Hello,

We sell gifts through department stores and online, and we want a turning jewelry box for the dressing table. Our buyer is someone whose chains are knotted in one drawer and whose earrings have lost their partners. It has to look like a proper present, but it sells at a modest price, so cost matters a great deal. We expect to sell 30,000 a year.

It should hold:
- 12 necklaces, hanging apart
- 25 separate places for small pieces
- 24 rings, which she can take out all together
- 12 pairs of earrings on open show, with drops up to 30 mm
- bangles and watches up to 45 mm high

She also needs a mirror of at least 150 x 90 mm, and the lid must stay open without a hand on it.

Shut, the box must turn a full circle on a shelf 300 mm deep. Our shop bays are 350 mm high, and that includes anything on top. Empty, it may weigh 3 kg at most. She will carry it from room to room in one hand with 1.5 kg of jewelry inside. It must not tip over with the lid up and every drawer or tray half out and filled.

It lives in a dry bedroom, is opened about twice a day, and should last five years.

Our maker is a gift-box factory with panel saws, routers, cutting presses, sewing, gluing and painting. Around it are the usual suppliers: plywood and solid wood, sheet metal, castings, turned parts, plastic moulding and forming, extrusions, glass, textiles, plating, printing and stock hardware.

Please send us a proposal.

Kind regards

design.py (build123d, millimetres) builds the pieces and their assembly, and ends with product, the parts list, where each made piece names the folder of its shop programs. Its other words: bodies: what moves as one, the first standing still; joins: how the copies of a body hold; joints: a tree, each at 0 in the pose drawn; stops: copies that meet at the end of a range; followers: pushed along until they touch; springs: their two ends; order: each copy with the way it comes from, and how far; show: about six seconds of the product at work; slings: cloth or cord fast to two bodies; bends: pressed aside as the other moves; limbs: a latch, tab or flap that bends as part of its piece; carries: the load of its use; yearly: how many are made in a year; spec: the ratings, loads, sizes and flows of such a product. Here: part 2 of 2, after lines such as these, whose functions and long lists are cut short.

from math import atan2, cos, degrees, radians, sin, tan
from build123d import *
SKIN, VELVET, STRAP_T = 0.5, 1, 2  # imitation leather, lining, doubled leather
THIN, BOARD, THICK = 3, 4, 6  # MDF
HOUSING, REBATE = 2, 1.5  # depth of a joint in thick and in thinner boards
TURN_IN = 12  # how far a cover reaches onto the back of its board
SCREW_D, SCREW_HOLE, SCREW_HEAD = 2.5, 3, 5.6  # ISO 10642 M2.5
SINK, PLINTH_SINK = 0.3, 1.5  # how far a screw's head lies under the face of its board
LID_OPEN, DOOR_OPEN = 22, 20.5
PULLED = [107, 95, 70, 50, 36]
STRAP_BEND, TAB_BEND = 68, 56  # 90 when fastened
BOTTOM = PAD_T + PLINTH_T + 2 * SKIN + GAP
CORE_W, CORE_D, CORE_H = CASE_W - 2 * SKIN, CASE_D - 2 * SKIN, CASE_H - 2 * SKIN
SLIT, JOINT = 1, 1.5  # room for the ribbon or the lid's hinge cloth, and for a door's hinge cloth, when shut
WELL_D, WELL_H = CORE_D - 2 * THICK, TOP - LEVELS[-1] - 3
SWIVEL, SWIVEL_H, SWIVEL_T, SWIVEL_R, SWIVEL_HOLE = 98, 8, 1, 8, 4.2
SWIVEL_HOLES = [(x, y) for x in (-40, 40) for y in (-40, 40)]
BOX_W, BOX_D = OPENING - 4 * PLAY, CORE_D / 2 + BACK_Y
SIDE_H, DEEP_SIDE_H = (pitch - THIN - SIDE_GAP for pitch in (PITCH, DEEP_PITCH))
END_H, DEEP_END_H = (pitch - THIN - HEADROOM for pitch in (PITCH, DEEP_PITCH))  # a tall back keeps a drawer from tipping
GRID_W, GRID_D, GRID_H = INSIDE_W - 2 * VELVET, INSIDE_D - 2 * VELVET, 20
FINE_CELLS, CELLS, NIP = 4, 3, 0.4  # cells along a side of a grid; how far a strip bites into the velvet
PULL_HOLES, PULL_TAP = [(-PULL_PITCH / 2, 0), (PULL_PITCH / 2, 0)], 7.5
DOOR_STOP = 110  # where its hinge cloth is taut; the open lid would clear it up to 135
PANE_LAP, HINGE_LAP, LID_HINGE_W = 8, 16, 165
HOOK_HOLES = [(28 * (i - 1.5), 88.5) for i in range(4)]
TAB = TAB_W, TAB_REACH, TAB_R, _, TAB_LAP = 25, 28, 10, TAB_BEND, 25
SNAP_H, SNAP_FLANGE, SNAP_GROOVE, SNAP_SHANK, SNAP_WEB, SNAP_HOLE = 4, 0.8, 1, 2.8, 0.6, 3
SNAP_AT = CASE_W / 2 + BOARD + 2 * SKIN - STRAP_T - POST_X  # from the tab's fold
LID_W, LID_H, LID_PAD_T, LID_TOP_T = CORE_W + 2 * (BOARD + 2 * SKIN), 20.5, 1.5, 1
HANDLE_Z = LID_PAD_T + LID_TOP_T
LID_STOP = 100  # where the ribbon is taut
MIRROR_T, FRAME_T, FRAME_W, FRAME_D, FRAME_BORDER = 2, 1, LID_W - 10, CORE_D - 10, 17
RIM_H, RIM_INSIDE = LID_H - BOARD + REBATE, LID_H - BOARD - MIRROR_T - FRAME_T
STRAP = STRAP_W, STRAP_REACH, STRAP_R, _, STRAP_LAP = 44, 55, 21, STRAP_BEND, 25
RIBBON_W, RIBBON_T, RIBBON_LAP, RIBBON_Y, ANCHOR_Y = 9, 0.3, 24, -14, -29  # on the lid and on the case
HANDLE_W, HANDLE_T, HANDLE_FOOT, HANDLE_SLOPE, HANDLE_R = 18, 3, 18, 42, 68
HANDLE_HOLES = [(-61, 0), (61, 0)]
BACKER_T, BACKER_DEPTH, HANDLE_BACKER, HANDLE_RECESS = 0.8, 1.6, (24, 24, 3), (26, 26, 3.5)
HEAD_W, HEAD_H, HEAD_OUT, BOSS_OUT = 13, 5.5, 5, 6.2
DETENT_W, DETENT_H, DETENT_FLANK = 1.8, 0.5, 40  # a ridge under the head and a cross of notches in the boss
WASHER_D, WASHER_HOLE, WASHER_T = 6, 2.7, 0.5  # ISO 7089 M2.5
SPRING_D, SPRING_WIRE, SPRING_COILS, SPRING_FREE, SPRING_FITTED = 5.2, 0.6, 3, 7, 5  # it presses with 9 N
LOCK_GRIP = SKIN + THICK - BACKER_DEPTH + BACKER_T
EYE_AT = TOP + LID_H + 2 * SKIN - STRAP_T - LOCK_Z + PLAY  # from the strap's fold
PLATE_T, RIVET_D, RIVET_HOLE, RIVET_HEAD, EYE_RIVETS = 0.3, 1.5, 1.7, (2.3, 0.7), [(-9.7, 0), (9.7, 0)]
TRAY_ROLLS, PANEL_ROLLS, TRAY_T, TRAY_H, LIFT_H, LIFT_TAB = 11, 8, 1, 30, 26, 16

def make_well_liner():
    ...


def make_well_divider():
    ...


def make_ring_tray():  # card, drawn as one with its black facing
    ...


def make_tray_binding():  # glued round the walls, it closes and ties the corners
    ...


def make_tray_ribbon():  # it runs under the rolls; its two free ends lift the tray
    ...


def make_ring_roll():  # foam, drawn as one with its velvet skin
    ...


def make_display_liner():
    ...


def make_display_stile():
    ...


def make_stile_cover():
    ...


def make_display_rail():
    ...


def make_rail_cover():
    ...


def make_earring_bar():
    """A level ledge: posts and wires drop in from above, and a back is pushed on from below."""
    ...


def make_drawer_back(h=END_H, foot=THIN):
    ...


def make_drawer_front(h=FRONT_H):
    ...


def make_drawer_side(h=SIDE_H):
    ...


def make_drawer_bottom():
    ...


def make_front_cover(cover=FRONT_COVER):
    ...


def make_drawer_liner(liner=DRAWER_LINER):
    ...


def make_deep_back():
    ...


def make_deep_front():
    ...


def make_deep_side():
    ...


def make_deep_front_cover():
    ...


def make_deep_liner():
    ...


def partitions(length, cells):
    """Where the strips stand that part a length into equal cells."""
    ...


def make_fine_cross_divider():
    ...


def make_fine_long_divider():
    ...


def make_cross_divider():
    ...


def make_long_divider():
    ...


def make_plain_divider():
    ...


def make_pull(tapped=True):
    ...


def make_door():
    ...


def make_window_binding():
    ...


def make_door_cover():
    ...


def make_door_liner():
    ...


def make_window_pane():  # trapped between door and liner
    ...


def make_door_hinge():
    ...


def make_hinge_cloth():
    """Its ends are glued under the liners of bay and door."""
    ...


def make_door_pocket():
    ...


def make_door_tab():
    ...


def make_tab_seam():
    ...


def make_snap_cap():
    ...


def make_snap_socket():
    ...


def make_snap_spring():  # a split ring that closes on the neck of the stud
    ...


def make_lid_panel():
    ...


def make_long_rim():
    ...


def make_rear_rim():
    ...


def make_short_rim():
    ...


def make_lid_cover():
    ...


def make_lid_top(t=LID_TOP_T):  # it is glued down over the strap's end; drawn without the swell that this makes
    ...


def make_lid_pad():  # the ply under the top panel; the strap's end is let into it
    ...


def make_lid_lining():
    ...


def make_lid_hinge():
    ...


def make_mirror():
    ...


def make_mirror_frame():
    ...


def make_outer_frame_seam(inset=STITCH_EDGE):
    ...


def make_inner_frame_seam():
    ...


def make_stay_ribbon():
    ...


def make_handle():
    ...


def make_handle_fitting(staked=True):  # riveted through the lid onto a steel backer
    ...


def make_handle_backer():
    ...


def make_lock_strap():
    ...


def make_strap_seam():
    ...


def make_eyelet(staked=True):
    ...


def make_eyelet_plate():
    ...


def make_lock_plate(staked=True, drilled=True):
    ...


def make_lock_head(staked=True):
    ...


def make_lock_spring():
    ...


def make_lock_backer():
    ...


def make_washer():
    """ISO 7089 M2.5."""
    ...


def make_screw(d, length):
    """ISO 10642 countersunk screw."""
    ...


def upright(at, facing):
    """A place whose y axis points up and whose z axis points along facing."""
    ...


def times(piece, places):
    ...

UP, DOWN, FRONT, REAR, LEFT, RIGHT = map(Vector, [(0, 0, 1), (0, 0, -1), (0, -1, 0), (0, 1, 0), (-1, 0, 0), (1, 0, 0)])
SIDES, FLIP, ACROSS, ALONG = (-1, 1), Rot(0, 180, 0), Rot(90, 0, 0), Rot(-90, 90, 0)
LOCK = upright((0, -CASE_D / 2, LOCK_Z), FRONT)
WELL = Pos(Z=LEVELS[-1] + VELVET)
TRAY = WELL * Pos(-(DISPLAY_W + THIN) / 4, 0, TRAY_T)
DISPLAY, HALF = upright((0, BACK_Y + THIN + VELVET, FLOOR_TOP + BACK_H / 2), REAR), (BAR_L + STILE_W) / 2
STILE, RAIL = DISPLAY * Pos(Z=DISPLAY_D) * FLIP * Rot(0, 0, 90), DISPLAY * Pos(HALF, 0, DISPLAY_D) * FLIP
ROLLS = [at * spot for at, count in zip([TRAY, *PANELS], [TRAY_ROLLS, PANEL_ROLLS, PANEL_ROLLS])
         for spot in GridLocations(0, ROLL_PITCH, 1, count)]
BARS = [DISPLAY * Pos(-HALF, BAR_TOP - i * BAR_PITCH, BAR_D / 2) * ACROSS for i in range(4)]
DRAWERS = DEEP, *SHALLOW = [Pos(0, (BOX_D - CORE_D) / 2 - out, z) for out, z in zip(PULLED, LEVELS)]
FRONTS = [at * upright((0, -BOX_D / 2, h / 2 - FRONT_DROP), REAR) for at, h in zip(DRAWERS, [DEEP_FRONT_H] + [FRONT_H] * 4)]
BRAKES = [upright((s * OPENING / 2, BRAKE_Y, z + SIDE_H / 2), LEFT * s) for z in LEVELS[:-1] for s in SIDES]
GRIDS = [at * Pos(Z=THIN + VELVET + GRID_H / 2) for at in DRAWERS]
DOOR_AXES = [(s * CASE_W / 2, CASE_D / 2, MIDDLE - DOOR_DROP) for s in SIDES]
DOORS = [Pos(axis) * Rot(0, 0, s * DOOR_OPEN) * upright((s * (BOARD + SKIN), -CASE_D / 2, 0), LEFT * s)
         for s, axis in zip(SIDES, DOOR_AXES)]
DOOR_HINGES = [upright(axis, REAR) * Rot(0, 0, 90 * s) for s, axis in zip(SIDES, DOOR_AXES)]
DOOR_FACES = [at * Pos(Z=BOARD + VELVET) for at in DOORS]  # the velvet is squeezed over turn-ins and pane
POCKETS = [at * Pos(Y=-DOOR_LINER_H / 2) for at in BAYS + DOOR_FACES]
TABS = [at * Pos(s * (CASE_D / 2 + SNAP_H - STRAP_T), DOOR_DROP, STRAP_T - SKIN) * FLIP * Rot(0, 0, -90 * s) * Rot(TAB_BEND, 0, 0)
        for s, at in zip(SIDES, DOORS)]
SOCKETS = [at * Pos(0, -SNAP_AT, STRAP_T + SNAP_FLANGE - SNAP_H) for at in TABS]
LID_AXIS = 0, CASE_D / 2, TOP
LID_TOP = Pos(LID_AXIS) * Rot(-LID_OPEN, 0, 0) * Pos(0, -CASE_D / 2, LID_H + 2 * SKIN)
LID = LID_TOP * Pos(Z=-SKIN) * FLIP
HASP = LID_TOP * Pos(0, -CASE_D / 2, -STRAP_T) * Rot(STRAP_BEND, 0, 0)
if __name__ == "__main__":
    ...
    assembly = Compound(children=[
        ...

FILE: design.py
        LOCK * make_lock_plate(),  # Lock plate-1
        LOCK * Pos(Z=BOSS_OUT) * make_lock_head(),  # Lock head-1
        LOCK * Pos(Z=-SPRING_FITTED) * make_lock_spring(),  # Lock spring-1
        LOCK * Pos(Z=-SPRING_FITTED - WASHER_T) * make_washer(),  # Lock washer-1
        LOCK * Pos(Z=-LOCK_GRIP) * make_lock_backer(),  # Lock backer-1
        WELL * make_well_liner(),  # Well liner-1

        WELL * upright((-THIN / 2, 0, WELL_H / 2), RIGHT) * make_well_divider(),  # Well divider-1
        TRAY * make_ring_tray(),  # Ring tray-1
        TRAY * make_tray_binding(),  # Tray binding-1
        TRAY * upright((RIBBON_W / 2, 0, LIFT_H / 2), LEFT) * Rot(0, 0, 180) * make_tray_ribbon(),  # Tray ribbon-1
        *times(make_ring_roll(), ROLLS),  # Ring roll
        DISPLAY * make_display_liner(),  # Display liner-1
        STILE * make_display_stile(),  # Display stile-1
        STILE * make_stile_cover(),  # Stile cover-1
        RAIL * make_display_rail(),  # Display rail-1
        RAIL * make_rail_cover(),  # Rail cover-1
        *times(make_earring_bar(), BARS),  # Earring bar
        *times(make_drawer_bottom(), DRAWERS),  # Drawer bottom
        FRONTS[0] * make_deep_front(),  # Deep front-1
        FRONTS[0] * make_deep_front_cover(),  # Deep front cover-1
        *times(make_deep_side(), [DEEP * upright((s * BOX_W / 2, 0, DEEP_SIDE_H / 2), LEFT * s) for s in SIDES]),  # Deep side
        DEEP * upright((0, BOX_D / 2, DEEP_END_H / 2), FRONT) * make_deep_back(),  # Deep back-1
        DEEP * Pos(Z=THIN + VELVET) * make_deep_liner(),  # Deep liner-1
        *times(make_drawer_front(), FRONTS[1:]),  # Drawer front
        *times(make_front_cover(), FRONTS[1:]),  # Front cover
        *times(make_drawer_side(), [at * upright((s * BOX_W / 2, 0, SIDE_H / 2), LEFT * s) for at in SHALLOW for s in SIDES]),  # Drawer side
        *times(make_drawer_back(), [at * upright((0, BOX_D / 2, END_H / 2), FRONT) for at in SHALLOW]),  # Drawer back
        *times(make_drawer_liner(), [at * Pos(Z=THIN + VELVET) for at in SHALLOW]),  # Drawer liner
        *times(make_pull(), [at * Pos(Z=-SKIN) * ACROSS for at in FRONTS]),  # Pull
        *times(make_screw(SCREW_D, 10), [at * Pos(x, y, BOARD - SINK) for at in FRONTS for x, y in PULL_HOLES]),  # Pull screw

        *times(make_plain_divider(), [GRIDS[2] * Pos(X=x) * ALONG for x in partitions(GRID_W, CELLS)]),  # Plain divider
        *times(make_cross_divider(), [GRIDS[3] * Pos(Y=y) * ACROSS for y in partitions(GRID_D, CELLS)]),  # Cross divider
        *times(make_long_divider(), [GRIDS[3] * Pos(X=x) * ALONG for x in partitions(GRID_W, CELLS)]),  # Long divider
        *times(make_fine_cross_divider(), [GRIDS[4] * Pos(Y=y) * ACROSS for y in partitions(GRID_D, FINE_CELLS)]),  # Fine cross divider
        *times(make_fine_long_divider(), [GRIDS[4] * Pos(X=x) * ALONG for x in partitions(GRID_W, FINE_CELLS)]),  # Fine long divider
        *times(make_door(), DOORS),  # Door
        *times(make_door_cover(), DOORS),  # Door cover
        *times(make_window_binding(), DOORS),  # Window binding
        *times(make_window_pane(), [at * Pos(Z=BOARD) for at in DOORS]),  # Window pane
        *times(make_door_liner(), [at * Pos(Z=-VELVET) for at in DOOR_FACES]),  # Door liner
        *times(make_door_pocket(), POCKETS[2:]),  # Door pocket
        *times(make_door_hinge(), [at * Pos(Y=-HINGE_LAP) for at in DOOR_HINGES]),  # Door hinge
        *times(make_hinge_cloth(), [at * Pos(0, -JOINT - 2 * SKIN - TURN_IN, -THIN - 3 * SKIN) for at in DOOR_HINGES]),  # Hinge cloth
        *times(make_door_tab(), TABS),  # Door tab
        *times(make_tab_seam(), [at * Pos(Z=2 * STRAP_T) for at in TABS]),  # Tab seam
        *times(make_snap_cap(), [at * Pos(0, -SNAP_AT, 2 * STRAP_T) for at in TABS]),  # Snap cap
        *times(make_snap_socket(), SOCKETS),  # Snap socket
        *times(make_snap_spring(), [at * Pos(Z=SNAP_GROOVE) for at in SOCKETS]),  # Snap spring
        LID * make_lid_panel(),  # Lid panel-1
        LID * Pos(0, (BOARD - CORE_D) / 2, BOARD - REBATE) * make_long_rim(),  # Long rim-1
        LID * Pos(0, (CORE_D - BOARD) / 2, BOARD - REBATE) * make_rear_rim(),  # Rear rim-1
        *times(make_short_rim(), [LID * Pos(s * (LID_W - BOARD) / 2, 0, BOARD - REBATE) for s in SIDES]),  # Short rim
        LID * make_lid_cover(),  # Lid cover-1
        LID * upright((0, CORE_D / 2 - BOARD, LID_H - RIM_INSIDE), FRONT) * make_lid_lining(),  # Lid lining-1
        upright(LID_AXIS, REAR) * Pos(Y=-HINGE_LAP) * make_lid_hinge(),  # Lid hinge-1
        LID * Pos(Z=BOARD) * make_mirror(),  # Mirror-1
        LID * Pos(Z=BOARD + MIRROR_T) * make_mirror_frame(),  # Mirror frame-1
        LID * Pos(Z=LID_H - RIM_INSIDE) * make_outer_frame_seam(),  # Outer frame seam-1
        LID * Pos(Z=LID_H - RIM_INSIDE) * make_inner_frame_seam(),  # Inner frame seam-1
        Pos() * make_stay_ribbon(),  # Stay ribbon-1
        LID_TOP * make_lid_pad(),  # Lid pad-1
        LID_TOP * Pos(Z=LID_PAD_T) * make_lid_top(),  # Lid top-1
        LID_TOP * Pos(Z=HANDLE_Z) * make_handle(),  # Handle-1
        *times(make_handle_fitting(), [LID_TOP * Pos(x, y, HANDLE_Z + HANDLE_T - SKIN) for x, y in HANDLE_HOLES]),  # Handle fitting
        *times(make_handle_backer(), [LID * Pos(-x, y, BOARD - BACKER_DEPTH) for x, y in HANDLE_HOLES]),  # Handle backer
        HASP * make_lock_strap(),  # Lock strap-1
        HASP * Pos(Z=2 * STRAP_T) * make_strap_seam(),  # Strap seam-1
        HASP * Pos(0, -EYE_AT, 2 * STRAP_T) * make_eyelet(),  # Eyelet-1
        HASP * Pos(0, -EYE_AT, STRAP_T - PLATE_T) * make_eyelet_plate(),  # Eyelet plate-1
    ])


def each(name, first, last):
    return [f"{name}-{i}" for i in range(first, last + 1)]


def glued(piece, *others):
    return [[piece, other, "glue"] for other in others]


def put(way, travel, *names):
    """One step for each name."""
    return [{"put": [name], "from": way, "travel": travel} for name in names]


def wound(cover):  # a cover is folded round its board and glued
    return [{"put": [cover], "in_place": "wound"}]


def sewn(*seams):
    return [{"put": [seam], "in_place": "threaded"} for seam in seams]


def group(name, way, travel, steps):
    return [{"group": name, "steps": steps}, *put(way, travel, "@" + name)]


def fold(name, piece, place, reach, bend, carried, after):  # a hand can also bend it further out
    """The free leg of a leather tab, from sprung back to fastened."""
    return {"name": name, "of": piece, "box": [[-STRAP_W, -reach - 1, 0], [STRAP_W, 0, 3 * STRAP_T]], "at": place.position,
            "axis": place.x_axis.direction, "range": [0, 90 - bend], "with": carried, "after": after}


GRAIN, BLACK, GOLD = "mahogany", "black fabric", "brass"
MADE = [  # material, finish, pieces
    ("MDF", GRAIN, "Plinth, Floor, Front post, Rear post, Bay rail, Front band, Rear band, Door, Lid panel, Long rim, "
                   "Rear rim, Short rim, Drawer front, Deep front, Display stile, Display rail"),
    ("MDF", "#6e4030 paint", "Drawer side, Drawer back, Deep side, Deep back, Drawer bottom"),
    ("MDF", "#141414 paint", "Inner wall, Right inner wall, Shelf, Well floor, Back wall, Well divider, "
                             "Earring bar"),
    ("leather", GRAIN, "Plinth cover, Floor cover, Bay cover, Front band cover, Rear band cover, Front cover, "
                       "Deep front cover, Door cover, Door hinge, Door tab, Lid cover, Lid top, Lid hinge, Mirror frame, "
                       "Lock strap, Handle, Window binding, Stile cover, Rail cover, "
                       "Tray binding, Lid pad"),  # polyurethane leather
    ("fabric", BLACK, "Bay liner, Door liner, Well liner, Display liner, Drawer liner, Deep liner, Lid lining, "
                      "Bay pocket, Door pocket, Hinge cloth"),
    ("card", BLACK, "Ring tray, Plain divider, Cross divider, Long divider, Fine cross divider, Fine long divider"),
    ("felt", "black felt", "Base pad"), ("foam", BLACK, "Ring roll, Drawer brake"), ("PET", "clear", "Window pane"),
    ("PBT-GF30", "#141414 plastic", "Hook"), ("zinc", GOLD, "Pull, Handle fitting, Lock plate, Lock head, Eyelet"),
    ("brass C260", GOLD, "Eyelet plate"), ("steel DC01", "zinc steel", "Lock backer, Handle backer"),
    ("spring steel", "steel", "Lock spring")]
pieces = {name: {"folder": name.lower().replace(" ", "_"), "material": material, "finish": finish}
          for material, finish, names in MADE for name in names.split(", ")}
for name in "Lock plate", "Lock head", "Eyelet", "Handle fitting":
    pieces[name]["set"] = True
for name in "Swivel base", "Swivel top":
    pieces[name] = {"bought": "square ball turntable 98 x 98 x 8", "material": "galvanised steel DX51D", "finish": "zinc steel"}
for name in "cap", "socket", "spring", "stud", "post":
    pieces[f"Snap {name}"] = {"bought": f"spring snap 10 mm, {name}", "material": "brass C260", "finish": GOLD}
for name in "Tab", "Strap", "Outer frame", "Inner frame":
    pieces[f"{name} seam"] = {"bought": "polyester sewing thread 20", "material": "fabric", "finish": "#4a2a1e fabric"}
pieces["Snap spring"].update(material="phosphor bronze", flexible=True)
pieces.update({
    "Plinth screw": {"bought": "ISO10642 M3x8, thread lock"}, "Floor screw": {"bought": "ISO10642 M3x8, thread lock"},
    "Pull screw": {"bought": "ISO10642 M2.5x10, thread lock"},
    "Clinch nut": {"bought": "CLINCH M3"}, "Lock washer": {"bought": "ISO7089 M2.5"},
    "Mirror": {"bought": "glass mirror 198 x 132 x 2, edges ground", "material": "glass", "finish": "chrome"},
    "Pocket elastic": {"bought": "woven elastic 10 mm", "material": "fabric", "finish": BLACK},
    "Tray ribbon": {"bought": "satin ribbon 9 mm", "material": "fabric", "finish": BLACK},
    "Stay ribbon": {"bought": "satin ribbon 9 mm", "material": "fabric", "finish": BLACK}})

nuts = each("Clinch nut", 1, 8)
bodies = {"plinth": ["Base pad-1", "Plinth-1", "Plinth cover-1", "Swivel base-1", *nuts[:4], *each("Plinth screw", 1, 4)]}
joints = [{"name": "swivel", "type": "hinge", "on": "plinth", "moves": "case", "at": [0, 0, BOTTOM], "axis": UP}]
joins, stops, limbs, bends, slings, bay_steps, door_steps, lining_steps, drawer_steps = ([] for _ in range(9))
shelves, bands = [*each("Shelf", 1, 5), "Well floor-1"], ["Front band-1", "Rear band-1"]
brakes = each("Drawer brake", 1, len(BRAKES))

# Bays and doors
for n, s, side, wall in (1, -1, "left", "Inner wall-1"), (2, 1, "right", "Right inner wall-1"):
    cover, liner, pouch = (f"Bay {name}-{n}" for name in ("cover", "liner", "pocket"))
    cloth, binding, seam = (f"{name}-{n}" for name in ("Hinge cloth", "Window binding", "Tab seam"))
    bay_elastic, door_elastic, pads = f"Pocket elastic-{n}", f"Pocket elastic-{n + 2}", brakes[n - 1::2]
    door, skin, velvet, bag, hinge, tab = (f"Door{name}-{n}" for name in ("", " cover", " liner", " pocket", " hinge", " tab"))
    cap, socket, spring, stud, pin = (f"Snap {name}-{n}" for name in ("cap", "socket", "spring", "stud", "post"))
    pane, posts, rails = f"Window pane-{n}", [f"Front post-{n}", f"Rear post-{n}"], each("Bay rail", 2 * n - 1, 2 * n)
    bay_hooks, door_hooks = each("Hook", 4 * n - 3, 4 * n), each("Hook", 4 * n + 5, 4 * n + 8)
    name, out, inward, outer = f"{side} door", RIGHT * s, DOORS[n - 1].z_axis.direction, TABS[n - 1].z_axis.direction
    bodies[name] = [door, skin, binding, pane, velvet, bag, door_elastic, tab, seam, cap, socket, spring, *door_hooks]
    joins += [*glued(wall, *posts, *rails, liner, *bay_hooks, *shelves, *bands, "Back wall-1", "Floor-1"),
              *glued(wall, "Well liner-1", "Display liner-1", *pads), *glued(cover, *posts, *rails, liner),
              *glued(posts[0], *rails), *glued(posts[1], *rails), *glued(door, skin, binding, pane, velvet, *door_hooks),
              *glued(skin, velvet, tab), *glued(hinge, skin, cover), *glued(cloth, skin, cover),
              [liner, pouch, "sew"], [velvet, bag, "sew"], [pouch, bay_elastic, "sew"], [bag, door_elastic, "sew"], [tab, seam, "sew"],
              [pin, stud, "crimp"], [cap, socket, "crimp"]]  # a press flares the shanks of post and cap
    bay_steps.append([
        *put(UP, 10, wall), *put(out, 30, *rails), *put(FRONT, 10, posts[0]), *put(REAR, 10, posts[1]), *wound(cover),
        *put(REAR, 10, pin), *put(FRONT, 10, stud), *put(-out, 10, *pads)])
    lining_steps += group(f"{side} bay lining", out, 30, put(out, 10, liner, pouch, bay_elastic))
    lining_steps += [{"put": [hook], "path": [out * 10, FRONT * (50 - x), out * 20]}  # in past the door's hooks, the rearmost first
                     for hook, (x, _) in zip(bay_hooks[::-s], HOOK_HOLES)]
    # The socket is bought with its spring in it
    sprung = group(f"{side} socket", -outer, 10, [*put(outer, 5, socket), {"put": [spring], "in_place": "opened"}])
    door_steps += group(name, out, 40, [
        *put(UP, 10, door), *put(inward, 10, binding), *wound(skin), *put(inward, 10, pane, cloth),
        *group(f"{name} lining", inward, 20, put(inward, 10, velvet, bag, door_elastic)), *put(inward, 20, *door_hooks),
        *group(f"{side} tab", -inward, 40, [*put(outer, 10, tab), *sewn(seam), *put(outer, 10, cap), *sprung])]) + put(REAR + out, 30, hinge)
    joints.append({"name": name, "type": "hinge", "on": "case", "moves": name, "at": DOOR_AXES[n - 1], "axis": UP * s,
                   "range": [-DOOR_OPEN, DOOR_STOP - DOOR_OPEN], "flexes": hinge})  # the tab's snap holds it shut
    limbs.append(fold(f"{side} tab", tab, TABS[n - 1], TAB_REACH, TAB_BEND, [seam, cap, socket, spring], {name: -DOOR_OPEN}))
    stops += [{"joint": name, "at": -DOOR_OPEN, "between": [skin, cover]},
              {"joint": f"{side} tab", "at": 90 - TAB_BEND, "between": [socket, stud]}]
    bends.append([spring, stud])
    slings.append([cloth, "case", name])

# Drawers
grids = [[], [], each("Plain divider", 1, 2), each("Cross divider", 1, 2) + each("Long divider", 1, 2),
         each("Fine cross divider", 1, 3) + each("Fine long divider", 1, 3)]
for i, grid in enumerate(grids):
    kind, n, cover = ("Drawer", i, f"Front cover-{i}") if i else ("Deep", 1, "Deep front cover-1")
    front, back, liner = (f"{kind} {name}-{n}" for name in ("front", "back", "liner"))
    name, bottom, pull = f"drawer {i + 1}", f"Drawer bottom-{i + 1}", f"Pull-{i + 1}"
    sides, screws = each(f"{kind} side", 2 * n - 1, 2 * n), each("Pull screw", 2 * i + 1, 2 * i + 2)
    bodies[name] = [front, back, liner, *sides, cover, bottom, pull, *screws, *grid]
    joins += [*glued(front, cover, *sides), *glued(back, *sides), *glued(bottom, front, back, *sides),
              *glued(liner, bottom, front, back, *sides),
              *[[piece, liner, "glue" if "Plain" in piece else "rests"] for piece in grid]]  # a slotted grid is wedged in the velvet
    drawer_steps += group(name, FRONT, BOX_D, [
        *put(UP, 10, front), *wound(cover), *put(FRONT, 10, pull), *put(REAR, 15, *screws, bottom),
        *put(REAR, BOX_D, *sides, back), *put(UP, 60, liner, *grid)])
    joints.append({"name": name, "type": "slide", "on": "case", "moves": name, "at": DRAWERS[i].position, "axis": FRONT,
                   "range": [-PULLED[i], BOX_D - PULLED[i]], "comes_out": True, "holds_by": [brakes[2 * i], sides[0]]})
    stops.append({"joint": name, "at": -PULLED[i], "between": [back, "Back wall-1"]})

# Lid, lock, tray and display
rims, frame_seams = ["Long rim-1", "Rear rim-1", *each("Short rim", 1, 2)], ["Outer frame seam-1", "Inner frame seam-1"]
fittings, backers = each("Handle fitting", 1, 2), each("Handle backer", 1, 2)
tray_rolls, panel_rolls = each("Ring roll", 1, TRAY_ROLLS), each("Ring roll", TRAY_ROLLS + 1, len(ROLLS))
bars, lid_up, outer = each("Earring bar", 1, 4), LID_TOP.z_axis.direction, HASP.z_axis.direction
bodies["lid"] = ["Lid panel-1", *rims, "Lid cover-1", "Lid pad-1", "Lid top-1", "Mirror-1", "Mirror frame-1", *frame_seams, "Handle-1",
                 *fittings, *backers, "Lock strap-1", "Strap seam-1", "Eyelet-1", "Eyelet plate-1"]
bodies["lock"] = ["Lock head-1", "Lock washer-1"]
bodies["tray"] = ["Ring tray-1", "Tray binding-1", "Tray ribbon-1", *tray_rolls]
joins += [
    *glued("Plinth cover-1", "Plinth-1", "Base pad-1"), *glued("Floor-1", "Floor cover-1", "Shelf-1"),
    *glued("Back wall-1", "Floor-1", *shelves, "Display liner-1"), *glued("Well floor-1", *bands, "Well liner-1"),
    *glued(bands[0], "Front band cover-1"), *glued(bands[1], "Rear band cover-1"), *glued("Well liner-1", "Well divider-1"),
    *glued("Display liner-1", "Display stile-1", "Display rail-1", *bars, *panel_rolls),
    *glued("Stile cover-1", "Display stile-1", "Display rail-1", *bars), *glued("Rail cover-1", "Display rail-1"),
    *glued("Ring tray-1", "Tray binding-1", "Tray ribbon-1", *tray_rolls),
    *glued("Lid panel-1", *rims, "Lid cover-1", "Mirror-1"), *glued("Lid cover-1", *rims, "Lock strap-1", "Lid pad-1"),
    *glued(rims[0], *rims[2:]), *glued(rims[1], *rims[2:], "Lid lining-1"), *glued("Mirror-1", "Mirror frame-1"),
    *glued("Lid hinge-1", "Lid cover-1", "Rear band cover-1", *each("Bay cover", 1, 2)), *glued("Lid lining-1", "Rear band cover-1"),
    *glued("Stay ribbon-1", "Lid panel-1", "Lid cover-1", "Bay cover-1", "Inner wall-1"), *glued("Lid top-1", "Lid pad-1", "Lock strap-1"),
    *[["Mirror frame-1", seam, "sew"] for seam in frame_seams], ["Lock strap-1", "Strap seam-1", "sew"],
    *[[fitting, plate, "stake"] for fitting, plate in zip(fittings, backers)],
    *[[nut, "Swivel base-1", "press"] for nut in nuts[:4]], *[[nut, "Swivel top-1", "press"] for nut in nuts[4:]],
    ["Eyelet-1", "Eyelet plate-1", "stake"], ["Lock plate-1", "Lock backer-1", "stake"], ["Lock head-1", "Lock washer-1", "stake"]]
bodies["case"] = [*sorted({name for join in joins for name in join[:2]}.difference(*bodies.values())),
                  "Lock spring-1", *each("Floor screw", 1, 4)]
joints += [
    {"name": "lid", "type": "hinge", "on": "case", "moves": "lid", "at": LID_AXIS, "axis": LEFT,
     "range": [-LID_OPEN, LID_STOP - LID_OPEN], "flexes": "Lid hinge-1", "holds_by": "posed"},
    # The head rises on its detent at each quarter turn; it turns with the lid open too
    {"name": "lock", "type": "turn-slide", "on": "case", "moves": "lock", "at": LOCK.position, "axis": FRONT,
     "range": [0, DETENT_H], "after": {"lid": -LID_OPEN, "strap": 90 - STRAP_BEND}, "holds_by": ["Lock head-1", "Lock plate-1"]},
    {"name": "tray", "type": "slide", "on": "case", "moves": "tray", "at": TRAY.position, "axis": UP, "range": [0, 45],
     "comes_out": True, "lifts_off": True, "after": {"lid": LID_STOP - LID_OPEN}}]
limbs.append(fold("strap", "Lock strap-1", HASP, STRAP_REACH, STRAP_BEND, ["Strap seam-1", "Eyelet-1", "Eyelet plate-1"],
                  {"lid": -LID_OPEN}))
stops += [{"joint": "lid", "at": -LID_OPEN, "between": ["Lid cover-1", "Front band cover-1"]},
          {"joint": "strap", "at": 90 - STRAP_BEND, "between": ["Eyelet-1", "Lock plate-1"]},
          {"joint": "tray", "at": 0, "between": ["Ring tray-1", "Well liner-1"]}]
# The left door pushes the ribbon's loop into the bay; the ribbon then runs through the slit along the roof
bends += [["Stay ribbon-1", name] for name in ("Door-1", "Door cover-1", "Door liner-1", *each("Hook", 9, 12))]
# The nuts are pressed straight in while the plates are turned 45 degrees apart
swivel_steps = [{"put": ["Swivel top-1", "Swivel base-1"]},
                *[{"put": [nut], "path": [way * SWIVEL_T, (0, y / 2, 0)]}
                  for nut, way, (_, y) in zip(nuts, [UP] * 4 + [DOWN] * 4, SWIVEL_HOLES * 2)]]
lock_steps = [*group("lock", FRONT, 15, [*put(FRONT, 15, "Lock plate-1", "Lock head-1"), *put(REAR, 15, "Lock spring-1", "Lock washer-1")]),
              *put(REAR, 15, "Lock backer-1")]
# The left bay lies flat in a comb jig, which holds the shelves at their pitch until the right bay is on
order = [
    *bay_steps[0], *put(RIGHT, 10, "Back wall-1", *shelves),
    *group("front band", RIGHT, 10, [*put(UP, 10, bands[0]), *wound("Front band cover-1"), *lock_steps]),
    *group("rear band", RIGHT, 10, [*put(UP, 10, bands[1]), *wound("Rear band cover-1")]),
    *group("right bay", RIGHT, 20, bay_steps[1]),
    *group("floor", DOWN, 20, [*put(UP, 10, "Floor-1"), *wound("Floor cover-1"),
                               *group("swivel", DOWN, 10, swivel_steps), *put(UP, 10, *each("Floor screw", 1, 4))]),
    *group("plinth", DOWN, 20, [*put(UP, 10, "Plinth-1"), *wound("Plinth cover-1")]),
    *put(DOWN, 20, *each("Plinth screw", 1, 4), "Base pad-1"),
    *put(REAR, 30, "Display liner-1"), *group("stile", REAR, 30, put(REAR, 30, "Display stile-1", "Stile cover-1")),
    *group("rail", REAR, 30, put(REAR, 30, "Display rail-1", "Rail cover-1")), *put(REAR, 30, *bars, *panel_rolls),
    *put(UP, 40, "Lid lining-1", "Well liner-1", "Well divider-1"),  # the lining's tongue is glued first; its wide flap stays free
    *group("tray", UP, 40, [*put(UP, 40, "Ring tray-1"), *wound("Tray binding-1"), *put(UP, 40, "Tray ribbon-1", *tray_rolls)]),
    *door_steps,  # as a door is hung, the free leg of its hinge cloth is glued into the bare bay
    *group("lid", UP, 40, [
        *put(UP, 10, "Lid panel-1"), *put(-lid_up, 10, *rims), *wound("Lid cover-1"),
        *group("strap", lid_up, 20, [*put(outer, 10, "Lock strap-1"), *sewn("Strap seam-1"), *put(outer, 10, "Eyelet-1"),
                                     *put(-outer, 10, "Eyelet plate-1")]),
        *put(lid_up, 10, "Lid pad-1", "Lid top-1", "Handle-1", *fittings), *put(-lid_up, 30, *backers, "Stay ribbon-1", "Mirror-1"),
        *group("frame", -lid_up, 30, [*put(UP, 10, "Mirror frame-1"), *sewn(*frame_seams)])]),
    *put(REAR, 20, "Lid hinge-1"),  # then the lining's flap is glued onto the rear rim, and the ribbon's free end into the bare bay
    *lining_steps,  # with the doors wide open, over the ends of hinge cloths and ribbon
    *drawer_steps]

shut = {"lid": -LID_OPEN, "left door": -DOOR_OPEN, "right door": -DOOR_OPEN,
        **{f"drawer {i + 1}": -out for i, out in enumerate(PULLED)}}
fastened = {"strap": 90 - STRAP_BEND, "left tab": 90 - TAB_BEND, "right tab": 90 - TAB_BEND}
opened = {**dict.fromkeys(shut, 0), "lid": LID_STOP - LID_OPEN, "left door": 55, "right door": 55}

product = {
    "name": "Six-tier turning jewelry box", "yearly": 30000, "pieces": pieces, "bodies": bodies, "joins": joins,
    "joints": joints, "limbs": limbs, "stops": stops, "bends": bends, "order": order,
    "slings": [*slings, ["Stay ribbon-1", "case", "lid"], ["Lid lining-1", "case", "lid"]],
    "springs": [{"copy": "Lock spring-1", "from": ["case", LOCK.position], "to": ["lock", LOCK.position + REAR * SPRING_FITTED]}],
    "followers": [{"joint": "lock.slide", "between": ["Lock head-1", "Lock plate-1"], "toward": -1}],
    "carries": [{"on": [f"Drawer bottom-{i + 1}"], "newtons": 3 if i else 5} for i in range(5)],
    "spec": {"loads": [{"on": "Handle-1", "newtons": 45, "way": UP}, {"on": "Hook-9", "newtons": 2, "way": DOWN}]},
    "show": [{"move": shut, "seconds": 1}, {"move": fastened, "seconds": 0.4}, {"move": {"lock.turn": 90}, "seconds": 0.4},
             {"move": {"swivel": 360}, "seconds": 1.8}, {"move": {"lock.turn": 0}, "seconds": 0.4},
             {"move": dict.fromkeys(fastened, 0), "seconds": 0.4}, {"move": opened, "seconds": 1.6}],
}
